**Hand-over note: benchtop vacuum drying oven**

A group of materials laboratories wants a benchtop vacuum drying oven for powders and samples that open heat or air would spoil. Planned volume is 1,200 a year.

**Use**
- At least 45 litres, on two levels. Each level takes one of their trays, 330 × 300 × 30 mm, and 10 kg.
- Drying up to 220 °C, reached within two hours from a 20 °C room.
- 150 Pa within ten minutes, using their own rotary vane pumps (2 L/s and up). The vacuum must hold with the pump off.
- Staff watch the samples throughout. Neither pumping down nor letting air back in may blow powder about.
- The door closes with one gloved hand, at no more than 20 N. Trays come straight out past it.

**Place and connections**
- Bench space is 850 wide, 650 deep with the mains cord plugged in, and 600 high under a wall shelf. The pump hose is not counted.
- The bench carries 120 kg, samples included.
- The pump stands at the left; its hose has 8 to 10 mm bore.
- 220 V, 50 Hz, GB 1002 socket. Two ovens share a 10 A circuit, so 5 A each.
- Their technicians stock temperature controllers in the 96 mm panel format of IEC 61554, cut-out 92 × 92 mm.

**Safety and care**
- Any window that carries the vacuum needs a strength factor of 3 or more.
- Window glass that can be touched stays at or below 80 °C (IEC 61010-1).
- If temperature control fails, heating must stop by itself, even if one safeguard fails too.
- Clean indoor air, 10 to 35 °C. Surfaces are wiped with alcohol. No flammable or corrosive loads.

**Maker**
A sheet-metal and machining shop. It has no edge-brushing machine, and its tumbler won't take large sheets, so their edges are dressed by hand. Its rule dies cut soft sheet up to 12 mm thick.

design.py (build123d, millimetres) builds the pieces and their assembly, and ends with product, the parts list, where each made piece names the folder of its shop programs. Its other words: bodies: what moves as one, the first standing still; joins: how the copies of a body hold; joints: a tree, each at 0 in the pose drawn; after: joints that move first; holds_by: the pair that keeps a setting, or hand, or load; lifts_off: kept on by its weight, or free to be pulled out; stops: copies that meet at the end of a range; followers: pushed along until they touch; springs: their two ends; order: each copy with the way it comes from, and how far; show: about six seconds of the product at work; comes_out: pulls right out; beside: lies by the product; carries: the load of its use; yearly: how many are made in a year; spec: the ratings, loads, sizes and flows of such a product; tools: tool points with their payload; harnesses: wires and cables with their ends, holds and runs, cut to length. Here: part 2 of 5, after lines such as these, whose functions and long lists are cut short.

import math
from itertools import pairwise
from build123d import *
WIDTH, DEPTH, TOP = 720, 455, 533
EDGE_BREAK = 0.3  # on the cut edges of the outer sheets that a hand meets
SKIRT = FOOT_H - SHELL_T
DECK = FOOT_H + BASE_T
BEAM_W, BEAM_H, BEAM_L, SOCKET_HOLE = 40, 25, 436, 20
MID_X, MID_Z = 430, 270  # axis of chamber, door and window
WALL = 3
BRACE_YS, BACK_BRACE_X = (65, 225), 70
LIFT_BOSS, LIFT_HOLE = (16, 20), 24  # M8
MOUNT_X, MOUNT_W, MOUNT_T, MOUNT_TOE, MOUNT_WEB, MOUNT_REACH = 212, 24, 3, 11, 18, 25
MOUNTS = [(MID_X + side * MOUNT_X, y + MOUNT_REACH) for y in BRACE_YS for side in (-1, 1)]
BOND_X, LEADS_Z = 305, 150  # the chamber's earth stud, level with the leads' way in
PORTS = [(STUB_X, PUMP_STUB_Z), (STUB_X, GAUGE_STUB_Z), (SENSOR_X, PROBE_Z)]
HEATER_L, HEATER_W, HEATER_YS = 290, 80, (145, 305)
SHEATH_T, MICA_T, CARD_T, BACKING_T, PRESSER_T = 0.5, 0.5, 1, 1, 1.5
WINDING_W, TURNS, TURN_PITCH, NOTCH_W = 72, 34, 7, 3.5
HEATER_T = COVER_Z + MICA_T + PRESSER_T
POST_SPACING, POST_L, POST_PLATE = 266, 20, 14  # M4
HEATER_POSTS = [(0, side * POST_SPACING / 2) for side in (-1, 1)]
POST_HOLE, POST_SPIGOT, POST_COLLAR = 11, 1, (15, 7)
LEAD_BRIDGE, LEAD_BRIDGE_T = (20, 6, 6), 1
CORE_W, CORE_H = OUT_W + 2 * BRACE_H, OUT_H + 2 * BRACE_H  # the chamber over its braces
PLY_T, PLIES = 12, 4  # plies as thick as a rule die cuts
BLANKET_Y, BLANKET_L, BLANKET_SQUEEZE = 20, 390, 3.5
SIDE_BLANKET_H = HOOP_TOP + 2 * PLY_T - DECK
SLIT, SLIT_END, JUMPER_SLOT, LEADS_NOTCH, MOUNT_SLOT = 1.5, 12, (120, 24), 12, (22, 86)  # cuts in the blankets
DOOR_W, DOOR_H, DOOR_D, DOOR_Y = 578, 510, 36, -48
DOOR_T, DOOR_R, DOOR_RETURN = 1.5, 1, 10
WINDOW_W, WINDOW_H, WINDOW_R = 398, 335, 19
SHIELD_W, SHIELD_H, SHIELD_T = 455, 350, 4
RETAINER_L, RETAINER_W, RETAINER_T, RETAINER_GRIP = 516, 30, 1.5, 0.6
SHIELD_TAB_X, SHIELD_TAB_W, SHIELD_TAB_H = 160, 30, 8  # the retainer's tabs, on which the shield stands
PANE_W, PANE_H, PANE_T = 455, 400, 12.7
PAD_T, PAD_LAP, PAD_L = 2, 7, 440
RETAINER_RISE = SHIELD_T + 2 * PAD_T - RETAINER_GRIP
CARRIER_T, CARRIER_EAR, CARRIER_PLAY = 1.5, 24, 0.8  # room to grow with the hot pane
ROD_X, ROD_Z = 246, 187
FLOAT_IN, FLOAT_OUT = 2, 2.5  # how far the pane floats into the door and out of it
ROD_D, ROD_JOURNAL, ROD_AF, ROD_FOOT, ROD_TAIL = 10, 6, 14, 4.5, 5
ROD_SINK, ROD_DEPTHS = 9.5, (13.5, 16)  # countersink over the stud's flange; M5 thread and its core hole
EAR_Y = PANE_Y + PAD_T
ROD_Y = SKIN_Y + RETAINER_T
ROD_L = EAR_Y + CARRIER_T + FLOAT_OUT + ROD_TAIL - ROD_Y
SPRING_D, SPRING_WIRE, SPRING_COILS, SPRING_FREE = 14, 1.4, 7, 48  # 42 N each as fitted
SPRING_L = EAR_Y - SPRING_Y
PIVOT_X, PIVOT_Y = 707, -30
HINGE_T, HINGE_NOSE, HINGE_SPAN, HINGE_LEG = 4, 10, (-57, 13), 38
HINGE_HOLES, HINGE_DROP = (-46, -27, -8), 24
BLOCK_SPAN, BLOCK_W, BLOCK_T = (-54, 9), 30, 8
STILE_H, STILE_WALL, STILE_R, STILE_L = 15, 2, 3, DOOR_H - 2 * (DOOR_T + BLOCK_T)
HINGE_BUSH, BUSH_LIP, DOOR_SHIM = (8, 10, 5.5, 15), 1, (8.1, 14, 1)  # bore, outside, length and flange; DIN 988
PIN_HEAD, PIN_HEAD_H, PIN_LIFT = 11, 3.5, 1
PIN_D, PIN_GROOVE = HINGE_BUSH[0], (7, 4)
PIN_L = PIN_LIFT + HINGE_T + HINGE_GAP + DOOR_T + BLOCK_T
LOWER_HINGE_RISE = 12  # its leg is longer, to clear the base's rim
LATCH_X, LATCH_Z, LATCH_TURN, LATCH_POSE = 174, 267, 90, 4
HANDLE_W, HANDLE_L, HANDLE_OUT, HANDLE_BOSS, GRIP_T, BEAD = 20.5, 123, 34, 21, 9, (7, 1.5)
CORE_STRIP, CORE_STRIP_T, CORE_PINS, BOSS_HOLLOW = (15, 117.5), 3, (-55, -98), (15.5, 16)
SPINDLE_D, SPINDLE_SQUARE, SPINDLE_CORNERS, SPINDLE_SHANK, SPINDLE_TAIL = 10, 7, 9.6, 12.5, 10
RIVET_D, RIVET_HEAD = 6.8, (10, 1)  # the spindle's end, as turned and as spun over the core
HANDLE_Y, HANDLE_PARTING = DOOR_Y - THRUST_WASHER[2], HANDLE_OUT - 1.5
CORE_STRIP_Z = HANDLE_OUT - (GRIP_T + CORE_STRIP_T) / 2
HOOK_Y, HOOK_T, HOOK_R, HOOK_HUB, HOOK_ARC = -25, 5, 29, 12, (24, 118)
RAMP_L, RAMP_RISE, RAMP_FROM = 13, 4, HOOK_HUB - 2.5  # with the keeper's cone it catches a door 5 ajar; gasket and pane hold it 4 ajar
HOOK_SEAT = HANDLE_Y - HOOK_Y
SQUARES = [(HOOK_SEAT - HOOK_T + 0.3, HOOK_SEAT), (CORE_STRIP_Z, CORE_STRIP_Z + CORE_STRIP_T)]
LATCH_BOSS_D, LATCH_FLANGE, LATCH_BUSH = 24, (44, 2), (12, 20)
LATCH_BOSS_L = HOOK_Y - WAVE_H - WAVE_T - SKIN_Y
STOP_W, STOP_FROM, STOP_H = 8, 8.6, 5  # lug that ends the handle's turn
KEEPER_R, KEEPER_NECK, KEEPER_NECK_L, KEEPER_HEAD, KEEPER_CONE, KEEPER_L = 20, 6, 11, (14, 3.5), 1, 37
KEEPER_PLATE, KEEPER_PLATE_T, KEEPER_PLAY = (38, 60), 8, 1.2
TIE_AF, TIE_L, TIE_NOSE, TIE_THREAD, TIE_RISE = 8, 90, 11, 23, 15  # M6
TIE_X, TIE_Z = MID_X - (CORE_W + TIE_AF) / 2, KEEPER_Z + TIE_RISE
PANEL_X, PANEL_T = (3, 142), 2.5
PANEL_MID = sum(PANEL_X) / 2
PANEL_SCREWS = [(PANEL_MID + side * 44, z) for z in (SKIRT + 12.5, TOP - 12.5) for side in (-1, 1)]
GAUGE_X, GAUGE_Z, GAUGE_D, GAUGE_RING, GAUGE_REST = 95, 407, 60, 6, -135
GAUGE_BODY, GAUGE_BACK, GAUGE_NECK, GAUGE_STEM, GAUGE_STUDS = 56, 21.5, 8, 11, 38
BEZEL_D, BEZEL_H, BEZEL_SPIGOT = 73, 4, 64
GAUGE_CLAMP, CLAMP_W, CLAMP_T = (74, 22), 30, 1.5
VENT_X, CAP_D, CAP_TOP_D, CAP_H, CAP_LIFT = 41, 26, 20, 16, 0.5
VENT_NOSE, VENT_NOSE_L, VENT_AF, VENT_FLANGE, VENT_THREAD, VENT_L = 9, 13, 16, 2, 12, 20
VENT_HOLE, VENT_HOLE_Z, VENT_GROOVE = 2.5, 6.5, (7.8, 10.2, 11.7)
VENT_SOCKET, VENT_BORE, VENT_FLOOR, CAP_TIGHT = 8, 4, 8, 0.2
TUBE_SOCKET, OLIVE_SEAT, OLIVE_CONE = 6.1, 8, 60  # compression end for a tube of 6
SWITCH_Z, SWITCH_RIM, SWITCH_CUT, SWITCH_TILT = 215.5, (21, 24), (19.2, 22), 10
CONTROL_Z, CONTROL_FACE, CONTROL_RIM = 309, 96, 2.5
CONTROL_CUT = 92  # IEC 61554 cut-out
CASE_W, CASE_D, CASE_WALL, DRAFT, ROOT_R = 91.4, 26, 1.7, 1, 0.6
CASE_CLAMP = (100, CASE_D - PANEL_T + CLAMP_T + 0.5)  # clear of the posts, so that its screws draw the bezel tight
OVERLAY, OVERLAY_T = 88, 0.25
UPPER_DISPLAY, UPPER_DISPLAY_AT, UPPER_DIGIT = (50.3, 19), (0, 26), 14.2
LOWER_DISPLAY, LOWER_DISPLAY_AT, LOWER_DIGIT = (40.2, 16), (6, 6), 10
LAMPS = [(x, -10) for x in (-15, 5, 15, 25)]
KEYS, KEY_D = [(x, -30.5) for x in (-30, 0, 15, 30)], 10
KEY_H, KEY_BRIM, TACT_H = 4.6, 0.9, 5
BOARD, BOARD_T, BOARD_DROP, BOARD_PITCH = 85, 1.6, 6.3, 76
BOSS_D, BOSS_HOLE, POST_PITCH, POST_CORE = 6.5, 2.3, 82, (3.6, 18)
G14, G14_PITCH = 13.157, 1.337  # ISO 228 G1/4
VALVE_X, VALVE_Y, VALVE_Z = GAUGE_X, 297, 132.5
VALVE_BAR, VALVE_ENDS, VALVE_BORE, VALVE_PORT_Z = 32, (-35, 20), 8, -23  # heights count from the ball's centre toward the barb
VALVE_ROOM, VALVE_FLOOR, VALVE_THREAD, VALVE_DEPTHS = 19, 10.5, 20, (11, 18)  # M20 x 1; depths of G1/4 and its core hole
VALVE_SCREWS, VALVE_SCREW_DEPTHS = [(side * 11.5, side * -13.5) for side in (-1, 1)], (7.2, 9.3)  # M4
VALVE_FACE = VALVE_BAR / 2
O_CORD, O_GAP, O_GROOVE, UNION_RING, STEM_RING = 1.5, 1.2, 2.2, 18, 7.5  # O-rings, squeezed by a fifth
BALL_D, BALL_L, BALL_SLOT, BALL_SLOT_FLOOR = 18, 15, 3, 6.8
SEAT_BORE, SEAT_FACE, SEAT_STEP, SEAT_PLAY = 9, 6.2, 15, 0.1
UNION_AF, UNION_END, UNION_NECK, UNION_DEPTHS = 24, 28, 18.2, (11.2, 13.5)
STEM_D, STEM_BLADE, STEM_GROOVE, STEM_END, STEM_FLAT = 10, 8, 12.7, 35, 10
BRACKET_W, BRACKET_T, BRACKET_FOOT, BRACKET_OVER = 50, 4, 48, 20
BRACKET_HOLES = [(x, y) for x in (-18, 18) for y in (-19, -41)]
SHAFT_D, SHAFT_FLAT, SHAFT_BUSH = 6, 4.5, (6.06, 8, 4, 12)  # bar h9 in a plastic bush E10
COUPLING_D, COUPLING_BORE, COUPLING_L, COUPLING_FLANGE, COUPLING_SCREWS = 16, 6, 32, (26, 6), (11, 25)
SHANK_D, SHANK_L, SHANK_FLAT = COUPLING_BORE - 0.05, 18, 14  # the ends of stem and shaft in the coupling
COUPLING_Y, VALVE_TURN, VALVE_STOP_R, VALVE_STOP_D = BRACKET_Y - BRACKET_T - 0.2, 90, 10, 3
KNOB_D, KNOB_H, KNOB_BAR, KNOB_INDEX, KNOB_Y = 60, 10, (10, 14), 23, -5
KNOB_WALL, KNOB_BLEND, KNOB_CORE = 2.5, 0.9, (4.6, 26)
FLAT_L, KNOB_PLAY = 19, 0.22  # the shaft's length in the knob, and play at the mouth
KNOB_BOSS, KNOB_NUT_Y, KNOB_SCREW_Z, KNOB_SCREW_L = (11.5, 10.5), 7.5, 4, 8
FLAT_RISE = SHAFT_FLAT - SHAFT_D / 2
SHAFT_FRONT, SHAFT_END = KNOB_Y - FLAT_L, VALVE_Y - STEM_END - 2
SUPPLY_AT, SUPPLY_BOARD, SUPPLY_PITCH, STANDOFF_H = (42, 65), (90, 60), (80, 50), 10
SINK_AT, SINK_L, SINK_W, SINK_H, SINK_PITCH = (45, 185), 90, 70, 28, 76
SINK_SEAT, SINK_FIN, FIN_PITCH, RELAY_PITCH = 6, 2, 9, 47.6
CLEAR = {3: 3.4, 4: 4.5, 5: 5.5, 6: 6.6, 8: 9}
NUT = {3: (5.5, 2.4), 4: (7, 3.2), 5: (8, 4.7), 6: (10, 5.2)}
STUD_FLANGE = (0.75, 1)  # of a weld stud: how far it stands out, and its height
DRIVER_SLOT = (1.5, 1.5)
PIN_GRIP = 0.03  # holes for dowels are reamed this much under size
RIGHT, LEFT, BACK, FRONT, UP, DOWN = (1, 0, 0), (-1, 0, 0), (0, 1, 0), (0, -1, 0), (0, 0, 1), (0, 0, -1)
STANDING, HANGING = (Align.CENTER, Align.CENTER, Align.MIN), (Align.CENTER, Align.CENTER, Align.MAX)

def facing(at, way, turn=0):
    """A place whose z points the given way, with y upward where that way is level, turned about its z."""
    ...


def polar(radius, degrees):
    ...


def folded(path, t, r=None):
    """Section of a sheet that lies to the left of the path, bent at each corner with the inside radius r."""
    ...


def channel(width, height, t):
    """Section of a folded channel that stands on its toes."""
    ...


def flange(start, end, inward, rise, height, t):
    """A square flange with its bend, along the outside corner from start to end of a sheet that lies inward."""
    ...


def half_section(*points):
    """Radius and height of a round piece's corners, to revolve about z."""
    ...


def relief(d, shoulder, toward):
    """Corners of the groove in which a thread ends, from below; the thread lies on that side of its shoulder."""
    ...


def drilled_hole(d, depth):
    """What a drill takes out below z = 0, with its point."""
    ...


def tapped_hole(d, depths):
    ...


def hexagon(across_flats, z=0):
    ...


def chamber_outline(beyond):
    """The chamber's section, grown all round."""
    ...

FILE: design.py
def make_heater_sheath():
    """Tray that lies on the wall; its rims are tacked to the pressure plate while a press holds the micas shut"""
    x, y = HEATER_W / 2, HEATER_L / 2
    with BuildPart() as sheath:
        Box(HEATER_W, HEATER_L, SHEATH_T, align=STANDING)
        for side in (-1, 1):
            across, along = side * (x + 2 * SHEATH_T), side * (y + 2 * SHEATH_T)
            add(flange((across, -y, 0), (across, y, 0), (-side, 0, 0), UP, HEATER_T, SHEATH_T))
            add(flange((1.5 - x, along, 0), (x - 1.5, along, 0), (0, -side, 0), UP, HEATER_T, SHEATH_T))
    return sheath.part


def heater_layer(t, hole=0, beyond=0):
    with BuildPart() as layer:
        with BuildSketch():
            RectangleRounded(HEATER_W + 2 * beyond, HEATER_L + 2 * beyond, 2)
            if hole:
                with Locations(*HEATER_POSTS):
                    Circle(hole / 2, mode=Mode.SUBTRACT)
        extrude(amount=t)
    return layer.part


def make_face_mica():
    """Between winding and sheath"""
    return heater_layer(MICA_T)


def make_cover_mica():
    """Between the posts' feet and the pressure plate"""
    return heater_layer(MICA_T, 6)


def make_heater_card():
    """Mica former, notched for the ribbon"""
    with BuildPart() as card:
        add(heater_layer(CARD_T))
        with BuildSketch():
            with GridLocations(HEATER_W, TURN_PITCH, 2, TURNS):
                Rectangle(HEATER_W - WINDING_W, NOTCH_W)
        extrude(amount=CARD_T, mode=Mode.SUBTRACT)
    return card.part


def make_backing_mica():
    """Behind the winding, so that the heat goes to the wall; its windows keep the posts from turning"""
    with BuildPart() as backing:
        add(heater_layer(BACKING_T))
        with BuildSketch():
            with Locations(*HEATER_POSTS):
                Rectangle(POST_PLATE + 0.4, POST_PLATE + 0.4)
        extrude(amount=BACKING_T, mode=Mode.SUBTRACT)
    return backing.part


def make_post_plate():
    """Foot of a terminal post, to which stud and ribbon are welded"""
    with BuildPart() as plate:
        with BuildSketch():
            RectangleRounded(POST_PLATE, POST_PLATE, 1.5)
        extrude(amount=BACKING_T)
    return plate.part


def make_post_bush():
    """Steatite; it carries a post through the pressure plate"""
    with BuildPart() as bush:
        Cylinder(POST_COLLAR[0] / 2, POST_COLLAR[1], align=STANDING)
        Cylinder(POST_HOLE / 2 - 0.2, POST_SPIGOT, align=HANGING)
        Hole(CLEAR[4] / 2)
        rims = bush.edges().filter_by(GeomType.CIRCLE).group_by(Axis.Z)
        chamfer(rims[0] + rims[-1], 0.4)
    return bush.part


def make_pressure_plate():
    """The heater's back, which spreads the straps' push"""
    return heater_layer(PRESSER_T, POST_HOLE, SHEATH_T)


def make_lead_bridge():
    """Welded on rear hoop and rear wall; the heaters' leads are tied to it, clear of the hot steel"""
    long, wide, high = LEAD_BRIDGE
    with BuildPart() as bridge:
        with BuildSketch(Plane.XZ):
            add(channel(long, high, LEAD_BRIDGE_T))
        extrude(amount=wide / 2, both=True)
    return bridge.part


def make_mouth_liner():
    """Quarter of a collar of blanket, which shuts the warm space round the chamber between frame and first hoop"""
    with BuildPart() as liner:
        with BuildSketch():
            Rectangle(CORE_W / 2, CORE_H / 2 + BLANKET_SQUEEZE, align=Align.MIN)
            add(chamber_outline(WALL), mode=Mode.SUBTRACT)
        extrude(amount=PLY_T)
    return liner.part


def blanket(width):
    """A ply as it is cut from the roll; x runs from the cabinet's face to the back."""
    with BuildPart() as ply:
        with BuildSketch():
            with Locations((BLANKET_Y, 0)):
                Rectangle(BLANKET_L, width, align=(Align.MIN, Align.CENTER))
        extrude(amount=PLY_T)
    return ply.part


def make_base_blanket():
    """Between the beams"""
    return blanket(2 * MOUNT_X - BEAM_W)


def make_floor_blanket():
    """Over the beams, with slots in which the mounts slide home"""
    with BuildPart() as ply:
        add(blanket(CORE_W))
        with BuildSketch():
            with Locations(*[(y + MOUNT_T, x - MID_X) for x, y in MOUNTS]):
                Rectangle(*MOUNT_SLOT, rotation=90)
        extrude(amount=PLY_T, mode=Mode.SUBTRACT)
    return ply.part


def make_side_blanket():
    """Stands on the base, packed between the hoops and the partition or gusset"""
    return blanket(SIDE_BLANKET_H)


def make_left_blanket():
    """The inner ply at the left, cut round the latch tie and the live jumper"""
    middle = DECK + SIDE_BLANKET_H / 2
    with BuildPart() as ply:
        add(make_side_blanket())
        with BuildSketch():
            with Locations((0, TIE_Z - middle)):
                Rectangle(TIE_L - TIE_NOSE, TIE_AF + 2, align=(Align.MIN, Align.CENTER))
            with Locations((BRACE_YS[1], MID_Z + POST_SPACING / 2 - middle)):
                Rectangle(*JUMPER_SLOT)
        extrude(amount=PLY_T, mode=Mode.SUBTRACT)
    return ply.part


def make_roof_blanket():
    """On the hoops, cut round the lifting bosses and the neutral jumper"""
    with BuildPart() as ply:
        add(blanket(CORE_W))
        with BuildSketch():
            with Locations(*[(y, 0) for y in BRACE_YS]):
                Circle(LIFT_HOLE / 2)
            with Locations((BRACE_YS[1], POST_SPACING / 2)):
                Rectangle(*JUMPER_SLOT)
        extrude(amount=PLY_T, mode=Mode.SUBTRACT)
    return ply.part


def make_top_blanket():
    """Covers the roof blanket's cuts and the side blankets' edges"""
    return blanket(CORE_W + 2 * PLIES * PLY_T)


def make_back_blanket():
    """Tucked in between the back braces and the tubes once these are tight, and slit to close round fittings and probe; seen from the front"""
    with BuildPart() as ply:
        with BuildSketch():
            Rectangle(CORE_W, CORE_H + 2 * BLANKET_SQUEEZE)
            for x, z in PORTS:
                with Locations((x - MID_X, z - MID_Z)):
                    Rectangle(SLIT_END, SLIT_END, mode=Mode.SUBTRACT)
                    Rectangle(CORE_W / 2, SLIT, align=(Align.MIN if x > MID_X else Align.MAX, Align.CENTER), mode=Mode.SUBTRACT)
            with Locations((-CORE_W / 2, LEADS_Z - MID_Z)):
                Rectangle(2 * LEADS_NOTCH, LEADS_NOTCH, mode=Mode.SUBTRACT)
        extrude(amount=PLY_T)
    return ply.part


# ---------------------------------------------------------------- door
def door_sheet():
    """Folded pan with returned edges and closed corners; its face lies on z = 0."""
    w, h, bend = DOOR_W / 2, DOOR_H / 2, DOOR_R + DOOR_T
    with BuildPart() as pan:
        with BuildSketch(Plane.XZ):  # face and upright edges
            add(folded([(w - DOOR_RETURN, -DOOR_D), (w, -DOOR_D), (w, 0), (-w, 0), (-w, -DOOR_D), (DOOR_RETURN - w, -DOOR_D)], DOOR_T, DOOR_R))
        extrude(amount=h - bend, both=True)
        with BuildSketch(Plane.YZ):  # top and bottom edges
            add(folded([(h, -DOOR_D), (h, 0), (-h, 0), (-h, -DOOR_D)], DOOR_T, DOOR_R))
        extrude(amount=w - bend, both=True)
        with Locations((0, 0, -DOOR_D / 2)), GridLocations(DOOR_W - DOOR_T, 0, 2, 1):  # the upright edges lap the corners
            Box(DOOR_T, DOOR_H, DOOR_D - 2 * bend)
        with BuildSketch():
            RectangleRounded(WINDOW_W, WINDOW_H, WINDOW_R)
            with Locations((LATCH_X - MID_X, LATCH_Z - MID_Z)):
                Circle(SPINDLE_D / 2 + 0.3)
        extrude(amount=-DOOR_T, mode=Mode.SUBTRACT)
        with Locations(facing((PIVOT_X - MID_X, 0, DOOR_Y - PIVOT_Y), BACK)):
            Cylinder(CLEAR[PIN_D] / 2, DOOR_H, mode=Mode.SUBTRACT)
        with BuildSketch(Plane.YZ.offset(w)):  # for the pins' set screws
            with Locations((0, DOOR_Y - PIVOT_Y)), GridLocations(STILE_L + BLOCK_T, 0, 2, 1):
                Circle(CLEAR[4] / 2)
        extrude(amount=-DOOR_T, mode=Mode.SUBTRACT)
    return pan.part


def make_door_pan():
    """Its edges are broken round the window, at the corners' laps, and along the back of the rims that a hand takes it by."""
    with BuildPart() as pan:
        add(door_sheet())
        window = pan.faces().sort_by(Axis.Z)[-1].inner_wires().sort_by(SortBy.LENGTH)[-1]
        rims = [(0, side * (DOOR_H - DOOR_T) / 2, -DOOR_D) for side in (-1, 1)] + [(side * (DOOR_W / 2 - DOOR_RETURN), 0, DOOR_T / 2 - DOOR_D) for side in (-1, 1)]
        backs = [edge for at in rims for edge in pan.faces().sort_by_distance(at)[0].edges().group_by(Axis.Z)[0]]
        seams = pan.edges().filter_by(Axis.Z).group_by(Axis.Y)
        laps = (seams[0] + seams[-1]).group_by(SortBy.LENGTH)[0]
        chamfer(window.edges() + backs + laps, EDGE_BREAK)
    return pan.part


def make_shield():
    """Outer window, which keeps hands off the hot pane. Its coated face turns the pane's heat back, and room air rises between the two."""
    with BuildPart() as shield:
        with BuildSketch():
            RectangleRounded(SHIELD_W, SHIELD_H, 6)
        extrude(amount=SHIELD_T)
    return shield.part


def make_shield_retainer():
    """Strip that grips the shield's padded edge and seats it on two tabs, with its ends cranked down under the guide rods' feet; the origin is on the door's skin, at that edge"""
    knee, high = SHIELD_W / 2 + 1, RETAINER_RISE
    half = [(knee, high), (knee + high, 0), (RETAINER_L / 2, 0)]
    with BuildPart() as retainer:
        with BuildSketch(Plane.XZ.offset(PAD_LAP)):
            add(folded([(-x, z) for x, z in reversed(half)] + half, RETAINER_T))
        extrude(amount=-RETAINER_W)
        with Locations((0, ROD_Z - SHIELD_H / 2)), GridLocations(2 * ROD_X, 0, 2, 1):
            Hole(5 / 2 + STUD_FLANGE[0] + 0.75)
        for x in (-SHIELD_TAB_X, SHIELD_TAB_X):
            with BuildSketch(Plane.XY.offset(high)), Locations((x, PAD_T + 3 * RETAINER_T)):
                Rectangle(SHIELD_TAB_W + 2 * RETAINER_T, RETAINER_W, align=(Align.CENTER, Align.MAX))
                with GridLocations(SHIELD_TAB_W + RETAINER_T, 0, 2, 1):
                    Circle(RETAINER_T / 2)
            extrude(amount=RETAINER_T, mode=Mode.SUBTRACT)
            ends = [(x + side * SHIELD_TAB_W / 2, PAD_T, high + RETAINER_T) for side in (-1, 1)]
            add(flange(*ends, BACK, DOWN, SHIELD_TAB_H, RETAINER_T))
    return retainer.part


def make_guide_rod():
    """Screws onto a stud until its foot, the spring's seat, bears on the retainer; journal for the carrier, M4 end. Both threads take threadlocker"""
    r, journal, shoulder, end = ROD_D / 2, ROD_JOURNAL / 2, EAR_Y - FLOAT_IN - ROD_Y, ROD_L - ROD_TAIL
    with BuildPart() as rod:
        revolve(half_section((0, 0), (r, 0), (r, shoulder - 0.3), (r - 0.3, shoulder), (journal, shoulder), (journal, end),
                             *relief(4, end, 1), (2, ROD_L - 0.5), (1.5, ROD_L), (0, ROD_L)), Axis.Z)
        extrude(hexagon(ROD_AF), ROD_FOOT)
        with Locations(facing((0, 0, 0), DOWN)):
            add(tapped_hole(5, ROD_DEPTHS), mode=Mode.SUBTRACT)
            CounterSinkHole(5 / 2, ROD_SINK / 2, ROD_FOOT, 90)
    return rod.part


def make_pane_carrier():
    """Channel on the pane's edge, with an ear at each end that slides on a rod; the origin is the edge of the sealing face"""
    web, rod = PAD_T + CARRIER_T, ROD_Z - PANE_H / 2
    ends = 2 * ROD_X + CARRIER_EAR
    with BuildPart() as carrier:
        with BuildSketch(Plane.YZ):
            add(folded([(web, 2 * CARRIER_T - PANE_T - web), (web, web), (-PAD_LAP, web)], CARRIER_T))
        extrude(amount=ends / 2, both=True)
        add(flange((-PAD_L / 2, web, -PANE_T - web), (PAD_L / 2, web, -PANE_T - web), UP, FRONT, PAD_LAP + web, CARRIER_T))
        with BuildSketch(Plane.XY.offset(PAD_T)):
            with Locations((-ROD_X, rod), (ROD_X, rod)):
                Rectangle(CARRIER_EAR, -rod, align=(Align.CENTER, Align.MIN))
                Circle(CARRIER_EAR / 2)
                Circle(ROD_JOURNAL / 2 + CARRIER_PLAY, mode=Mode.SUBTRACT)
        extrude(amount=CARRIER_T)
    return carrier.part


def make_pane_pad(glass=PANE_T):
    """Silicone channel between glass and steel"""
    with BuildPart() as pad:
        with BuildSketch(Plane.YZ) as section:
            with Locations((-PAD_LAP, -glass / 2)):
                Rectangle(PAD_LAP + PAD_T, glass + 2 * PAD_T, align=(Align.MIN, Align.CENTER))
            fillet(section.vertices().group_by(Axis.X)[-1], CARRIER_T)
            with Locations((-PAD_LAP, -glass / 2)):
                Rectangle(PAD_LAP, glass, align=(Align.MIN, Align.CENTER), mode=Mode.SUBTRACT)
        extrude(amount=PAD_L / 2, both=True)
    return pad.part


def make_shield_pad():
    return make_pane_pad(SHIELD_T)


def make_pane():
    with BuildPart() as pane:
        with BuildSketch():
            RectangleRounded(PANE_W, PANE_H, 6)
        extrude(amount=PANE_T)
        chamfer(pane.edges().filter_by(Plane.XY), 0.8)
    return pane.part


def make_pane_spring():
    """The room that the coils take as fitted"""
    with BuildPart() as spring:
        with BuildSketch():
            Circle(SPRING_D / 2)
            Circle(SPRING_D / 2 - SPRING_WIRE, mode=Mode.SUBTRACT)
        extrude(amount=SPRING_L)
    return spring.part


def make_hinge_bracket(longer):
    """Pivot plate, reamed for its bush, with a leg for the frame; the origin is on the pivot, on the side toward the door."""
    face = -PIVOT_Y
    root = face - 3 * HINGE_T
    reach = math.hypot(HINGE_SPAN[0], root)
    tangent = polar(HINGE_NOSE, math.degrees(math.atan2(root, HINGE_SPAN[0]) + math.acos(HINGE_NOSE / reach)))
    with BuildPart() as bracket:
        with BuildSketch():
            Polygon((HINGE_SPAN[0], root), tangent, (HINGE_NOSE, 0), (HINGE_SPAN[1], root), align=None)
            Circle(HINGE_NOSE)
            Circle(HINGE_BUSH[1] / 2, mode=Mode.SUBTRACT)
        extrude(amount=HINGE_T)
        add(flange((HINGE_SPAN[0], face, HINGE_T), (HINGE_SPAN[1], face, HINGE_T), FRONT, DOWN, HINGE_LEG + longer, HINGE_T))
        with Locations(*[facing((x, face, -HINGE_DROP - longer), BACK) for x in HINGE_HOLES]):
            Hole(CLEAR[5] / 2, HINGE_T)
    return bracket.part


def make_upper_hinge():
    return make_hinge_bracket(0)


def make_lower_hinge():
    with BuildPart() as hinge:
        add(make_hinge_bracket(LOWER_HINGE_RISE))
        mirror(about=Plane.XY, mode=Mode.REPLACE)
    return hinge.part


def make_hinge_pin():
    """Goes through the bracket's bush until it meets the stile; a set screw in its groove keeps it in the pivot block."""
    r, root = PIN_D / 2 - 0.02, PIN_GROOVE[0] / 2
    low, high = ((BLOCK_T + side * PIN_GROOVE[1]) / 2 - PIN_L for side in (-1, 1))
    with BuildPart() as pin:
        revolve(half_section((0, -PIN_L), (r - 0.5, -PIN_L), (r, 0.5 - PIN_L), (r, low), (root, low), (root, high), (r, high), (r, 0),
                             (PIN_HEAD / 2, 0), (PIN_HEAD / 2, PIN_HEAD_H), (0, PIN_HEAD_H)), Axis.Z)
        fillet(pin.edges().filter_by(GeomType.CIRCLE).sort_by(Axis.Z)[-1], 1.5)
    return pin.part


def pivot_plate():
    with BuildPart() as plate:
        with BuildSketch():
            with Locations((BLOCK_SPAN[0], 0)):
                RectangleRounded(BLOCK_SPAN[1] - BLOCK_SPAN[0], BLOCK_W, 2, align=(Align.MIN, Align.CENTER))
        extrude(amount=BLOCK_T / 2, both=True)
    return plate.part


def make_pivot_block():
    """Doubler inside the door's corner, reamed for the pin and tapped M4 for its set screw"""
    with BuildPart() as block:
        add(pivot_plate())
        Hole(PIN_D / 2)
        with Locations(facing((0, 0, 0), RIGHT)):
            Cylinder(4 / 2, BLOCK_SPAN[1], align=STANDING, mode=Mode.SUBTRACT)
    return block.part


def make_door_stile():
    """Tube inside the hinge edge, which ties the two pivot blocks to the pan and keeps it from twisting"""
    with BuildPart() as stile:
        with BuildSketch():
            RectangleRounded(STILE_H, BLOCK_W, STILE_R)
            offset(amount=-STILE_WALL, mode=Mode.SUBTRACT)
        extrude(amount=STILE_L / 2, both=True)
    return stile.part


def handle_insert():
    """Spindle and core as riveted, when the square has swelled to fill its hole."""
    with BuildPart() as insert:
        add(make_latch_spindle())
        with Locations((0, 0, CORE_STRIP_Z)):
            add(make_handle_core())
            Box(SPINDLE_SQUARE + 1, SPINDLE_SQUARE + 1, CORE_STRIP_T, align=STANDING)
    return insert.part


def make_handle():
    """Lever moulded over spindle and core; the origin is on its axis, at the face toward the door."""
    top, end, under = HANDLE_BOSS / 2, HANDLE_BOSS / 2 - HANDLE_L, HANDLE_OUT - GRIP_T
    parting, lean = HANDLE_PARTING, HANDLE_PARTING * math.tan(math.radians(DRAFT))
    with BuildPart() as handle:
        with BuildSketch(Plane.YZ) as side:
            Polygon((top - lean, 0), (top, parting), (top - 1.5, HANDLE_OUT), (end + BEAD[0] + BEAD[1], HANDLE_OUT), (end + BEAD[0], HANDLE_OUT + BEAD[1]),
                    (end + 2, HANDLE_OUT + BEAD[1]), (end, parting), (end + 0.5, under - 3), (end + BEAD[0] - 2, under - 3), (end + BEAD[0], under),
                    (-top, under), (lean - top, 0), align=None)
            fillet(side.vertices().sort_by_distance((-top, under))[0], 2)
            fillet([side.vertices().sort_by_distance(at)[0] for at in ((end + BEAD[0], under), (end + sum(BEAD), HANDLE_OUT))], 1)
        extrude(amount=HANDLE_W / 2, both=True)
        with BuildSketch(Plane.XZ):  # draft on the flanks, and broken front edges
            Polygon((0, 0), (HANDLE_W / 2 - lean, 0), (HANDLE_W / 2, parting), (HANDLE_W / 2 - 2, HANDLE_OUT + BEAD[1]), (0, HANDLE_OUT + BEAD[1]), align=None)
            mirror(about=Plane.YZ)
        extrude(amount=HANDLE_L, both=True, mode=Mode.INTERSECT)
        with BuildSketch():  # the boss is hollow toward the door
            RectangleRounded(*BOSS_HOLLOW, 1.2)
        extrude(amount=under, taper=DRAFT, mode=Mode.SUBTRACT)
        fillet(handle.edges(Select.LAST).group_by(Axis.Z)[-1], ROOT_R)
        with BuildSketch(Plane.XY.offset(under - 3)):  # so is the bead
            with Locations((0, end + 3.3)):
                SlotOverall(BOSS_HOLLOW[0] - 1, 2)
        extrude(amount=3.5, taper=2 * DRAFT, mode=Mode.SUBTRACT)
        fillet(handle.edges(Select.LAST).group_by(Axis.Z)[-1], ROOT_R)
        with Locations(*[(0, y, under) for y in CORE_PINS]):  # left by the pins that carry the core in the mould
            Cone(2, 1.9, CORE_STRIP_Z - under, align=STANDING, mode=Mode.SUBTRACT)
        add(handle_insert(), mode=Mode.SUBTRACT)
    return handle.part


def make_handle_core():
    """Steel in the grip, riveted on the spindle's square"""
    with BuildPart() as core:
        with BuildSketch():
            with Locations((0, CORE_STRIP[0] / 2)):
                RectangleRounded(*CORE_STRIP, 2, align=(Align.CENTER, Align.MAX))
            Rectangle(SPINDLE_SQUARE + 0.1, SPINDLE_SQUARE + 0.1, mode=Mode.SUBTRACT)
        extrude(amount=CORE_STRIP_T)
    return core.part


def make_latch_spindle(head=RIVET_HEAD):
    """Square at both ends, for hook and core, and riveted over the core; its shoulder bears on the thrust washer"""
    r, corner, shank, tip = SPINDLE_D / 2 - 0.025, SPINDLE_CORNERS / 2, SPINDLE_SHANK / 2, HOOK_SEAT - HOOK_T - SPINDLE_TAIL
    (tail, seat), (neck, nose) = SQUARES
    with BuildPart() as spindle:
        revolve(half_section((0, tip), (2.3, tip), (3, tip + 0.7), *relief(6, tail, -1), (corner, tail), (corner, seat), (r, seat + 0.5), (r, 0),
                             (shank, 0), (shank, neck), (corner, neck), (corner, nose), (0, nose)), Axis.Z)
        for start, stop in SQUARES:
            with BuildSketch(Plane.XY.offset(start)):
                Circle(SPINDLE_D)
                Rectangle(SPINDLE_SQUARE, SPINDLE_SQUARE, mode=Mode.SUBTRACT)
            extrude(amount=stop - start, mode=Mode.SUBTRACT)
        with Locations((0, 0, nose)):
            Cylinder(head[0] / 2, head[1], align=STANDING)
    return spindle.part


def make_latch_boss():
    """Spot-welded inside the door; it holds the spindle's bush, and its lug stops the hook"""
    with BuildPart() as boss:
        Cylinder(LATCH_FLANGE[0] / 2, LATCH_FLANGE[1], align=STANDING)
        Cylinder(LATCH_BOSS_D / 2, LATCH_BOSS_L, align=STANDING)
        with Locations((0, 0, LATCH_BOSS_L)):
            CounterSinkHole(LATCH_BUSH[0] / 2, LATCH_BUSH[0] / 2 + 0.5, counter_sink_angle=90)
        with BuildSketch(Plane.XY.offset(LATCH_BOSS_L)):
            Circle(LATCH_BOSS_D / 2)
            with Locations((0, -STOP_FROM)):
                Rectangle(STOP_W, STOP_W, align=(Align.CENTER, Align.MAX), mode=Mode.INTERSECT)
        extrude(amount=STOP_H)
    return boss.part


def hook_plate():
    """The forked cam without its ramp; drawn fully shut, with its front on z = 0."""
    slot = KEEPER_NECK / 2 + KEEPER_PLAY
    with BuildPart() as hook:
        with BuildSketch() as outline:
            Circle(HOOK_R)
            Polygon((0, 0), *[polar(2 * HOOK_R, a) for a in (HOOK_ARC[0], sum(HOOK_ARC) / 2, HOOK_ARC[1])], align=None, mode=Mode.INTERSECT)
            fillet(outline.vertices().sort_by_distance(polar(HOOK_R, HOOK_ARC[1]))[0], 5)
            Circle(HOOK_HUB)
            with Locations(Location(polar(RAMP_FROM, HOOK_ARC[0]), HOOK_ARC[0])):  # the ramp runs out here
                Rectangle(HOOK_R, HOOK_R, align=(Align.MIN, Align.MAX), mode=Mode.SUBTRACT)
            SlotArc(Edge.make_circle(KEEPER_R, start_angle=0, end_angle=LATCH_TURN), 2 * slot, mode=Mode.SUBTRACT)
            with Locations((STOP_W / 2, STOP_W / 2)):  # the ends of this notch meet the lug
                Rectangle(HOOK_R, HOOK_R, align=Align.MAX, mode=Mode.SUBTRACT)
            Circle(STOP_FROM - 0.4)
            Rectangle(SPINDLE_SQUARE + 0.1, SPINDLE_SQUARE + 0.1, mode=Mode.SUBTRACT)
        extrude(amount=-HOOK_T)
    return hook.part


def make_latch_hook():
    """Its ramp draws behind the keeper's head"""
    with BuildPart() as hook:
        add(hook_plate())
        with BuildSketch(Plane.YZ.rotated((0, 0, HOOK_ARC[0])).offset(RAMP_FROM)):
            Polygon((-RAMP_L / 4, 0), (-RAMP_L / 4, -1.25 * RAMP_RISE), (RAMP_L, 0), align=None)
        extrude(amount=HOOK_R, mode=Mode.SUBTRACT)
    return hook.part


def make_keeper():
    """Mushroom stud, M8; screwed in or out, it sets how tightly the door shuts"""
    head, neck = KEEPER_HEAD[0] / 2, KEEPER_NECK / 2
    with BuildPart() as keeper:
        revolve(half_section((0, -KEEPER_L), (3.2, -KEEPER_L), (4, 0.8 - KEEPER_L), (4, -KEEPER_NECK_L - 1), (neck, -KEEPER_NECK_L), (neck, 0),
                             (head - KEEPER_CONE, 0), (head, KEEPER_CONE), (head, KEEPER_HEAD[1] - 1), (head - 1, KEEPER_HEAD[1]), (0, KEEPER_HEAD[1])), Axis.Z)
        with Locations((0, 0, KEEPER_HEAD[1])):
            Box(KEEPER_HEAD[0], *DRIVER_SLOT, align=HANGING, mode=Mode.SUBTRACT)
    return keeper.part


# ---------------------------------------------------------------- control panel and controller
def panel_sheet():
    with BuildPart() as panel:
        with BuildSketch():
            with Locations((PANEL_X[0], SKIRT)):
                RectangleRounded(PANEL_X[1] - PANEL_X[0], TOP - SKIRT, 2, align=Align.MIN)
            with Locations(*PANEL_SCREWS):
                Circle(CLEAR[5] / 2, mode=Mode.SUBTRACT)
            with Locations((GAUGE_X, GAUGE_Z)):
                Circle(BEZEL_SPIGOT / 2 + 0.2, mode=Mode.SUBTRACT)
            with Locations((VENT_X, GAUGE_Z)):
                Circle(VENT_THREAD / 2 + 0.15, mode=Mode.SUBTRACT)
            with Locations((PANEL_MID, CONTROL_Z)):
                Rectangle(CONTROL_CUT, CONTROL_CUT, mode=Mode.SUBTRACT)
            with Locations((PANEL_MID, SWITCH_Z)):
                Rectangle(SWITCH_CUT[0] + 0.2, SWITCH_CUT[1], mode=Mode.SUBTRACT)
            with Locations((VALVE_X, VALVE_Z)):
                Circle(SHAFT_BUSH[1] / 2, mode=Mode.SUBTRACT)
        extrude(amount=PANEL_T)
    return panel.part


def make_control_panel():
    """Its front edge is broken all round; bezels cover the edges of its openings."""
    with BuildPart() as panel:
        add(panel_sheet())
        chamfer(panel.faces().sort_by(Axis.Z)[-1].outer_wire().edges(), EDGE_BREAK)
    return panel.part


def make_gauge_bezel():
    """Ring that seats the gauge in the panel."""
    seat, bore, spigot = GAUGE_D / 2 + 0.2, GAUGE_BODY / 2 + 0.15, BEZEL_SPIGOT / 2
    with BuildPart() as bezel:
        with BuildSketch(Plane.XZ) as half:
            Polygon((bore + 0.1, 0.3 - PANEL_T), (spigot - 0.1, 0.3 - PANEL_T), (spigot, BEZEL_H / 2), (spigot + 2.5, BEZEL_H / 2), (spigot + 2.7, 0),  # cored
                    (BEZEL_D / 2, 0), (BEZEL_D / 2 - 0.1, BEZEL_H), (seat + 0.1, BEZEL_H), (seat, 0), (bore, 0), align=None)
            fillet(half.vertices().filter_by(lambda v: math.isclose(v.Y, BEZEL_H / 2)), 2 * ROOT_R)
            fillet(half.vertices().sort_by_distance((BEZEL_D / 2, BEZEL_H))[0], 2.5)
            fillet(half.vertices().sort_by_distance((seat, 0))[0], 2 * ROOT_R)
        revolve(axis=Axis.Z)
    return bezel.part


def make_panel_clamp(span, height, pitch, hole, middle=0):
    """Stirrup whose legs stand on the back of the panel"""
    with BuildPart() as clamp:
        with BuildSketch(Plane.YZ):
            add(channel(span, height, CLAMP_T))
        extrude(amount=CLAMP_W / 2, both=True)
        with GridLocations(0, pitch, 1, 2):
            Hole(hole / 2)
        if middle:
            Hole(middle / 2)
    return clamp.part


def make_gauge_clamp():
    return make_panel_clamp(*GAUGE_CLAMP, GAUGE_STUDS, CLEAR[4], 21)


def make_controller_clamp():
    return make_panel_clamp(*CASE_CLAMP, POST_PITCH, CLEAR[3])

def controller_openings(play):
    """Windows for displays, lamps and keys."""
    with BuildSketch() as openings:
        for size, at in ((UPPER_DISPLAY, UPPER_DISPLAY_AT), (LOWER_DISPLAY, LOWER_DISPLAY_AT)):
            with Locations(at):
                Rectangle(size[0] + 2 * play, size[1] + 2 * play)
        with Locations(*LAMPS):
            Circle(3 / 2 + play)
        with Locations(*KEYS):
            Circle(KEY_D / 2 + play)
    return openings.sketch


def boss_root():
    """The blend at the foot of a boss that hangs from z = 0."""
    with BuildPart() as root:
        Cylinder(BOSS_D / 2 + ROOT_R - 0.05, ROOT_R, align=HANGING)
        with Locations((0, 0, -ROOT_R)):
            Torus(BOSS_D / 2 + ROOT_R - 0.05, ROOT_R, mode=Mode.SUBTRACT)
    return root.part


def make_controller_case():
    """Bezel and body in one moulding; the panel's face is z = 0."""
    with BuildPart() as case:
        with BuildSketch():
            RectangleRounded(CASE_W, CASE_W, CASE_WALL + 1)
        extrude(amount=-CASE_D, taper=DRAFT / 2)
        with BuildSketch():
            RectangleRounded(CASE_W - 2 * CASE_WALL, CASE_W - 2 * CASE_WALL, 1)
        extrude(amount=-CASE_D, taper=-DRAFT / 2, mode=Mode.SUBTRACT)
        with BuildSketch():
            RectangleRounded(CONTROL_FACE, CONTROL_FACE, 1.5)
        extrude(amount=CONTROL_RIM)
        chamfer(case.edges().group_by(Axis.Z)[-1], 0.8)
        fillet(case.faces().sort_by_distance((0, 0, 0))[0].edges(), ROOT_R)
        fillet(case.faces().sort_by_distance((CONTROL_FACE / 2 - 1, 0, 0))[0].inner_wires()[0].edges(), ROOT_R / 2)
        with BuildSketch(Plane.XY.offset(CONTROL_RIM)):
            RectangleRounded(OVERLAY + 0.4, OVERLAY + 0.4, 1)
        extrude(amount=-OVERLAY_T, mode=Mode.SUBTRACT)
        fillet(case.edges(Select.LAST).group_by(Axis.Z)[0], ROOT_R / 3)
        with BuildSketch():  # webs from the clamp's posts to the wall
            with GridLocations(0, POST_PITCH + 5, 1, 2):
                Rectangle(5, 2.4)
        extrude(amount=-CASE_D, taper=DRAFT / 2)
        for grid, height in (((BOARD_PITCH, BOARD_PITCH, 2, 2), BOARD_DROP), ((0, POST_PITCH, 1, 2), CASE_D)):  # for board and clamp
            with BuildSketch():
                with GridLocations(*grid):
                    Circle(BOSS_D / 2)
            extrude(amount=-height, taper=DRAFT)
            with GridLocations(*grid):
                add(boss_root())
            with Locations((0, 0, -height)), GridLocations(*grid):
                Cone(BOSS_HOLE / 2 + 0.05, BOSS_HOLE / 2 - 0.05, min(height + 0.9, 9), align=STANDING, mode=Mode.SUBTRACT)
        with BuildSketch(Plane.XY.offset(CONTROL_RIM)):  # the posts are cored from under the overlay
            with GridLocations(0, POST_PITCH, 1, 2):
                Circle(POST_CORE[0] / 2)
        extrude(amount=-POST_CORE[1], taper=DRAFT, mode=Mode.SUBTRACT)
        extrude(controller_openings(0.25), CONTROL_RIM, mode=Mode.SUBTRACT)
    return case.part


def make_overlay():
    with BuildPart() as overlay:
        with BuildSketch():
            RectangleRounded(OVERLAY, OVERLAY, 1)
            add(controller_openings(0.25), mode=Mode.SUBTRACT)
        extrude(amount=OVERLAY_T)
    return overlay.part


def make_key():
    """Rubber key that stands on its switch; the brim keeps it behind the bezel."""
    with BuildPart() as key:
        revolve(half_section((0, 0), (KEY_D / 2 + 1.2, 0), (KEY_D / 2 + 1.2, KEY_BRIM), (KEY_D / 2, KEY_BRIM), (KEY_D / 2 - 0.1, KEY_H), (0, KEY_H)), Axis.Z)
        fillet(key.edges().filter_by(GeomType.CIRCLE).sort_by(Axis.Z)[-1], 0.8)
    return key.part


def make_control_board():
    """Displays, keys, Pt100 input and PID control"""
    with BuildPart() as board:
        with BuildSketch():
            RectangleRounded(BOARD, BOARD, 2)
            with GridLocations(BOARD_PITCH, BOARD_PITCH, 2, 2):
                Circle(3.2 / 2, mode=Mode.SUBTRACT)
            with GridLocations(0, BOARD, 1, 2):  # round the clamp's posts
                RectangleRounded(BOSS_D + 2, BOARD - POST_PITCH + BOSS_D + 1, 1, mode=Mode.SUBTRACT)
        extrude(amount=BOARD_T)
    return board.part


def make_supply_board():
    """Fused 5 V supply and the relay that drops the heaters on an alarm"""
    with BuildPart() as board:
        with BuildSketch():
            RectangleRounded(*SUPPLY_BOARD, 2)
            with GridLocations(*SUPPLY_PITCH, 2, 2):
                Circle(3.2 / 2, mode=Mode.SUBTRACT)
        extrude(amount=BOARD_T)
    return board.part


def make_heat_sink():
    """Extrusion that lies flat on the base, with two upright fins on each side of the relay's seat"""
    with BuildPart() as sink:
        with BuildSketch(Plane.XZ) as section:
            Rectangle(SINK_W, SINK_SEAT, align=(Align.CENTER, Align.MIN))
            with GridLocations(SINK_W - SINK_FIN - FIN_PITCH, 0, 2, 1), GridLocations(FIN_PITCH, 0, 2, 1):
                Rectangle(SINK_FIN, SINK_H, align=(Align.CENTER, Align.MIN))
            fillet(section.vertices(), 0.8)
        extrude(amount=SINK_L / 2, both=True)
        with GridLocations(0, SINK_PITCH, 1, 2):
            Hole(CLEAR[4] / 2)
        with GridLocations(0, RELAY_PITCH, 1, 2):
            Hole(4 / 2)  # M4
    return sink.part


# ---------------------------------------------------------------- vacuum line
def make_vent_body():
    """Bulkhead with a blind nose; air enters by the side hole when the cap's hole stands over it"""
    nose, groove, thread = VENT_NOSE / 2, VENT_GROOVE[0] / 2, VENT_THREAD / 2
    with BuildPart() as body:
        revolve(half_section((0, -VENT_L), (thread - 0.7, -VENT_L), (thread, 0.7 - VENT_L), (thread, 0), (nose, 0),
                             (nose, VENT_GROOVE[1]), (groove, VENT_GROOVE[1]), (groove, VENT_GROOVE[2]), (nose, VENT_GROOVE[2]),
                             (nose, VENT_NOSE_L - 1), (nose - 1, VENT_NOSE_L), (0, VENT_NOSE_L)), Axis.Z)
        extrude(hexagon(VENT_AF), VENT_FLANGE)
        with Locations(facing((0, 0, -VENT_L), DOWN)):
            add(drilled_hole(VENT_BORE, VENT_L + VENT_FLOOR), mode=Mode.SUBTRACT)
            CounterSinkHole(TUBE_SOCKET / 2, OLIVE_SEAT / 2, VENT_SOCKET, OLIVE_CONE)
        with Locations(facing((0, 0, VENT_HOLE_Z), RIGHT)):
            Cylinder(VENT_HOLE / 2, VENT_NOSE, align=STANDING, mode=Mode.SUBTRACT)
    return body.part


def make_vent_cap():
    """Rubber twist plug, tight on the nose; shut, its hole points down."""
    bore, free, bead = VENT_NOSE / 2 - CAP_TIGHT, VENT_NOSE / 2 + 0.1, VENT_GROOVE[0] / 2 + 0.1
    brim, mouth = 0.6 * VENT_AF, VENT_FLANGE + 0.2
    with BuildPart() as cap:
        with BuildSketch(Plane.XZ) as half:
            Polygon((brim, CAP_LIFT), (CAP_D / 2, CAP_LIFT), (CAP_D / 2, 4), (CAP_D / 2 - 1.5, 5), (CAP_TOP_D / 2, CAP_H), (0, CAP_H), (0, VENT_NOSE_L + 0.3),
                    (free - 0.8, VENT_NOSE_L + 0.3), (free, VENT_NOSE_L - 0.5), (free, VENT_GROOVE[2]), (bead, VENT_GROOVE[2]), (bead, VENT_GROOVE[1] + 0.5),
                    (bore, VENT_GROOVE[1]), (bore, mouth + 1.5), (free + 0.6, mouth), (brim, mouth), align=None)
            fillet(half.vertices().sort_by_distance((CAP_TOP_D / 2, CAP_H))[0], 1.5)
        revolve(axis=Axis.Z)
        with Locations(facing((0, 0, VENT_HOLE_Z), FRONT)):
            Cylinder(VENT_HOLE / 2, CAP_D, align=STANDING, mode=Mode.SUBTRACT)
    return cap.part


def moulded_knob():
    """Skirted disc with a bar across it."""
    bar_w, bar_h = KNOB_BAR
    with BuildPart() as knob:
        with BuildSketch():
            Circle(KNOB_D / 2)
        extrude(amount=KNOB_H, taper=2 * DRAFT)
        fillet(knob.edges().sort_by(Axis.Z)[-1], 1)
        with BuildSketch(Plane.XY.offset(KNOB_H)):
            RectangleRounded(KNOB_D - 5, bar_w, 3)
        extrude(amount=bar_h, taper=2 * DRAFT)
        fillet(knob.faces().filter_by(Plane.XY).sort_by(Axis.Z)[1].inner_wires()[0].edges(), ROOT_R / 2)
        fillet(knob.edges().group_by(Axis.Z)[-1], 2)
        with BuildSketch():  # cored from behind, round the hub
            Circle(KNOB_D / 2 - KNOB_WALL)
        extrude(amount=KNOB_H - KNOB_WALL, taper=2 * DRAFT, mode=Mode.SUBTRACT)
        with BuildSketch(Plane.XY.offset(KNOB_H - KNOB_WALL)) as hub:
            Rectangle(*KNOB_BOSS, align=(Align.CENTER, Align.MIN))
            fillet(hub.vertices().group_by(Axis.Y)[-1], 2)
            Circle(KNOB_BOSS[0] / 2)
        extrude(amount=KNOB_WALL - KNOB_H, taper=2 * DRAFT)
        fillet(knob.faces().filter_by(Plane.XY).group_by(Axis.Z)[1].edges(), KNOB_BLEND)
        with BuildSketch():  # and up into the bar
            with GridLocations(sum(KNOB_CORE), 0, 2, 1):
                RectangleRounded(KNOB_CORE[1] - KNOB_CORE[0], bar_w - 2 * KNOB_WALL + 0.5, 1.8)
        extrude(amount=KNOB_H + bar_h - KNOB_WALL, taper=DRAFT, mode=Mode.SUBTRACT)
        fillet(knob.edges(Select.LAST).group_by(Axis.Z)[-1], KNOB_BLEND)
        with Locations((KNOB_INDEX, 0, KNOB_H + bar_h + 1.5)):  # the dimple by which the setting is read
            Sphere(2, mode=Mode.SUBTRACT)
        with BuildSketch():  # the hub seats on the shoulder of the shaft's flat
            Circle(SHAFT_D / 2 + KNOB_PLAY)
            with Locations((0, FLAT_RISE + KNOB_PLAY)):
                Rectangle(SHAFT_D, SHAFT_D, align=(Align.CENTER, Align.MIN), mode=Mode.SUBTRACT)
        extrude(amount=KNOB_H + bar_h - KNOB_WALL, taper=DRAFT / 2, mode=Mode.SUBTRACT)
        fillet(knob.edges(Select.LAST).group_by(Axis.Z)[-1], ROOT_R)
        with BuildSketch():  # pocket for the set screw's nut
            with Locations((0, KNOB_NUT_Y + 0.05)):
                RectangleRounded(NUT[4][0] + 0.3, NUT[4][1] + 0.3, 0.3, align=(Align.CENTER, Align.MAX))
        extrude(amount=KNOB_SCREW_Z + 0.6 * NUT[4][0], taper=DRAFT / 2, mode=Mode.SUBTRACT)
    return knob.part


def make_valve_knob():
    """An M4 set screw, reached through the skirt from below, bears on the shaft's flat."""
    with BuildPart() as knob:
        add(moulded_knob())
        with Locations(facing((0, 0, KNOB_SCREW_Z), BACK)):
            Cylinder(CLEAR[4] / 2, KNOB_D, align=STANDING, mode=Mode.SUBTRACT)
    return knob.part


def make_valve_shaft():
    """Bright bar with a flat at each end, from the knob to the valve behind the hose barb"""
    with BuildPart() as shaft:
        Cylinder(SHAFT_D / 2, SHAFT_END - SHAFT_FRONT - SHANK_L, align=HANGING)
        Cylinder(SHANK_D / 2, SHAFT_END - SHAFT_FRONT, align=HANGING)
        rims = shaft.edges().filter_by(GeomType.CIRCLE).group_by(Axis.Z)
        chamfer(rims[0] + rims[-1], 0.5)
        with Locations((0, SHAFT_FLAT, 0)):
            Box(SHAFT_D, SHAFT_D, FLAT_L, align=HANGING, mode=Mode.SUBTRACT)
        with Locations((0, SHAFT_FLAT, SHAFT_FRONT - SHAFT_END)):
            Box(SHAFT_D, SHAFT_D, SHANK_FLAT, align=STANDING, mode=Mode.SUBTRACT)
    return shaft.part


def make_valve_coupling():
    """Sleeve with an M4 set screw for the stem and one for the shaft; its flange carries the stop pin"""
    with BuildPart() as sleeve:
        Cylinder(COUPLING_FLANGE[0] / 2, COUPLING_FLANGE[1], align=STANDING)
        Cylinder(COUPLING_D / 2, COUPLING_L, align=STANDING)
        Hole(COUPLING_BORE / 2)
        rims = sleeve.edges().filter_by(GeomType.CIRCLE).group_by(Axis.Z)
        chamfer(rims[0] + rims[-1], 0.5)
        with Locations((0, -VALVE_STOP_R)):
            Cylinder((VALVE_STOP_D - PIN_GRIP) / 2, COUPLING_FLANGE[1], align=STANDING, mode=Mode.SUBTRACT)
        with Locations(*[facing((0, 0, z), FRONT) for z in COUPLING_SCREWS]):
            Cylinder(4 / 2, COUPLING_D, align=STANDING, mode=Mode.SUBTRACT)
    return sleeve.part


def make_valve_body():
    """Angle valve: in at the back by G1/4, out along z through the union; the stem leaves along x"""
    (low, high), room, mouth = VALVE_ENDS, VALVE_ROOM / 2, UNION_NECK / 2 + O_GAP
    with BuildPart() as body:
        with Locations((0, 0, low)):
            Box(VALVE_BAR, VALVE_BAR, high - low, align=STANDING)
        revolve(half_section((0, -VALVE_FLOOR), (room, -VALVE_FLOOR), (room, VALVE_FLOOR), (VALVE_THREAD / 2, VALVE_FLOOR), (VALVE_THREAD / 2, high - O_GROOVE),
                             (mouth, high - O_GROOVE), (mouth, high - 0.4), (mouth + 0.2, high), (0, high)), Axis.Z, mode=Mode.SUBTRACT)
        add(drilled_hole(VALVE_BORE, -VALVE_PORT_Z), mode=Mode.SUBTRACT)
        with Locations(facing((-VALVE_FACE, 0, VALVE_PORT_Z), LEFT)):
            add(tapped_hole(G14, VALVE_DEPTHS), mode=Mode.SUBTRACT)
        with Locations(facing((VALVE_FACE, 0, 0), RIGHT)):
            CounterSinkHole(STEM_D / 2, STEM_D / 2 + 0.5, VALVE_FACE, 90)
            with Locations(*VALVE_SCREWS):
                add(tapped_hole(4, VALVE_SCREW_DEPTHS), mode=Mode.SUBTRACT)
    return body.part


def make_valve_ball():
    """Drawn open; shut, its slot lies along the pipe, so that it floats onto the seat"""
    with BuildPart() as ball:
        Sphere(BALL_D / 2)
        Box(BALL_D + 1, BALL_D + 1, BALL_L, mode=Mode.INTERSECT)
        Hole(VALVE_BORE / 2)
        with Locations((BALL_SLOT_FLOOR, 0)):
            Box(BALL_D, BALL_D, BALL_SLOT, align=(Align.MIN, Align.CENTER, Align.CENTER), mode=Mode.SUBTRACT)
    return ball.part


def make_valve_seat():
    """An O-ring on its step seals it from behind and presses it onto the ball"""
    with BuildPart() as seat:
        with Locations((0, 0, SEAT_FACE)):
            Cylinder(VALVE_ROOM / 2 - SEAT_PLAY, VALVE_FLOOR - O_GAP - SEAT_FACE, align=STANDING)
            Cylinder(SEAT_STEP / 2, VALVE_FLOOR - SEAT_PLAY - SEAT_FACE, align=STANDING)
        Hole(SEAT_BORE / 2, VALVE_FLOOR)
        Sphere(BALL_D / 2, mode=Mode.SUBTRACT)
    return seat.part


def make_valve_union():
    """Shuts ball and seats into the body, M20 x 1 on an O-ring and with threadlocker; G1/4 for the barb"""
    r, neck, shoulder = VALVE_THREAD / 2, UNION_NECK / 2, VALVE_ENDS[1]
    with BuildPart() as union:
        revolve(half_section((0, VALVE_FLOOR), (r - 0.7, VALVE_FLOOR), (r - 0.7, VALVE_FLOOR + 1.5), (r, VALVE_FLOOR + 2.2), (r, shoulder - O_GROOVE),
                             (neck, shoulder - O_GROOVE), (neck, shoulder), (0, shoulder)), Axis.Z)
        extrude(hexagon(UNION_AF, shoulder), UNION_END - shoulder)
        with Locations((0, 0, UNION_END)):
            Hole(VALVE_BORE / 2)
            add(tapped_hole(G14, UNION_DEPTHS), mode=Mode.SUBTRACT)
    return union.part


def make_valve_stem():
    """Blade for the ball, journal with an O-ring, flat for the coupling; the bracket keeps it in"""
    r, root, blade, shank = STEM_D / 2 - 0.025, STEM_D / 2 - O_GAP, STEM_BLADE / 2, SHANK_D / 2
    tip, low, high = BALL_SLOT_FLOOR + 0.3, VALVE_ROOM / 2, VALVE_FACE - 0.1
    near, far = STEM_GROOVE - O_GROOVE / 2, STEM_GROOVE + O_GROOVE / 2
    with BuildPart() as stem:
        revolve(half_section((0, tip), (blade, tip), (blade, low), (r - 0.3, low), (r, low + 0.3), (r, near), (root, near), (root, far), (r, far), (r, high),
                             (shank, high), (shank, STEM_END - 0.5), (shank - 0.5, STEM_END), (0, STEM_END)), Axis.Z)
        with Locations((0, 0, low)), GridLocations(STEM_D + BALL_SLOT - 0.1, 0, 2, 1):
            Box(STEM_D, STEM_D, low, align=HANGING, mode=Mode.SUBTRACT)
        with Locations((0, SHAFT_FLAT, STEM_END)):
            Box(SHAFT_D, SHAFT_D, STEM_FLAT, align=HANGING, mode=Mode.SUBTRACT)
    return stem.part


def make_valve_bracket():
    """Carries the valve; the ends of its slot are the stops. The origin is the foot of the face toward the valve"""
    with BuildPart() as bracket:
        with BuildSketch(Plane.YZ):
            add(folded([(-BRACKET_FOOT, 0), (0, 0), (0, VALVE_Z - DECK + BRACKET_OVER)], BRACKET_T))
        extrude(amount=BRACKET_W / 2, both=True)
        with Locations(*BRACKET_HOLES):
            Hole(CLEAR[4] / 2)
        with BuildSketch(Plane.XZ.shift_origin((0, 0, VALVE_Z - DECK))):
            Circle(CLEAR[6] / 2)
            SlotArc(Edge.make_circle(VALVE_STOP_R, start_angle=271 - VALVE_TURN, end_angle=269), VALVE_STOP_D + 0.4)
            with Locations(*[(-along, up) for up, along in VALVE_SCREWS]):
                Circle(CLEAR[4] / 2)
        extrude(amount=BRACKET_T, mode=Mode.SUBTRACT)
    return bracket.part
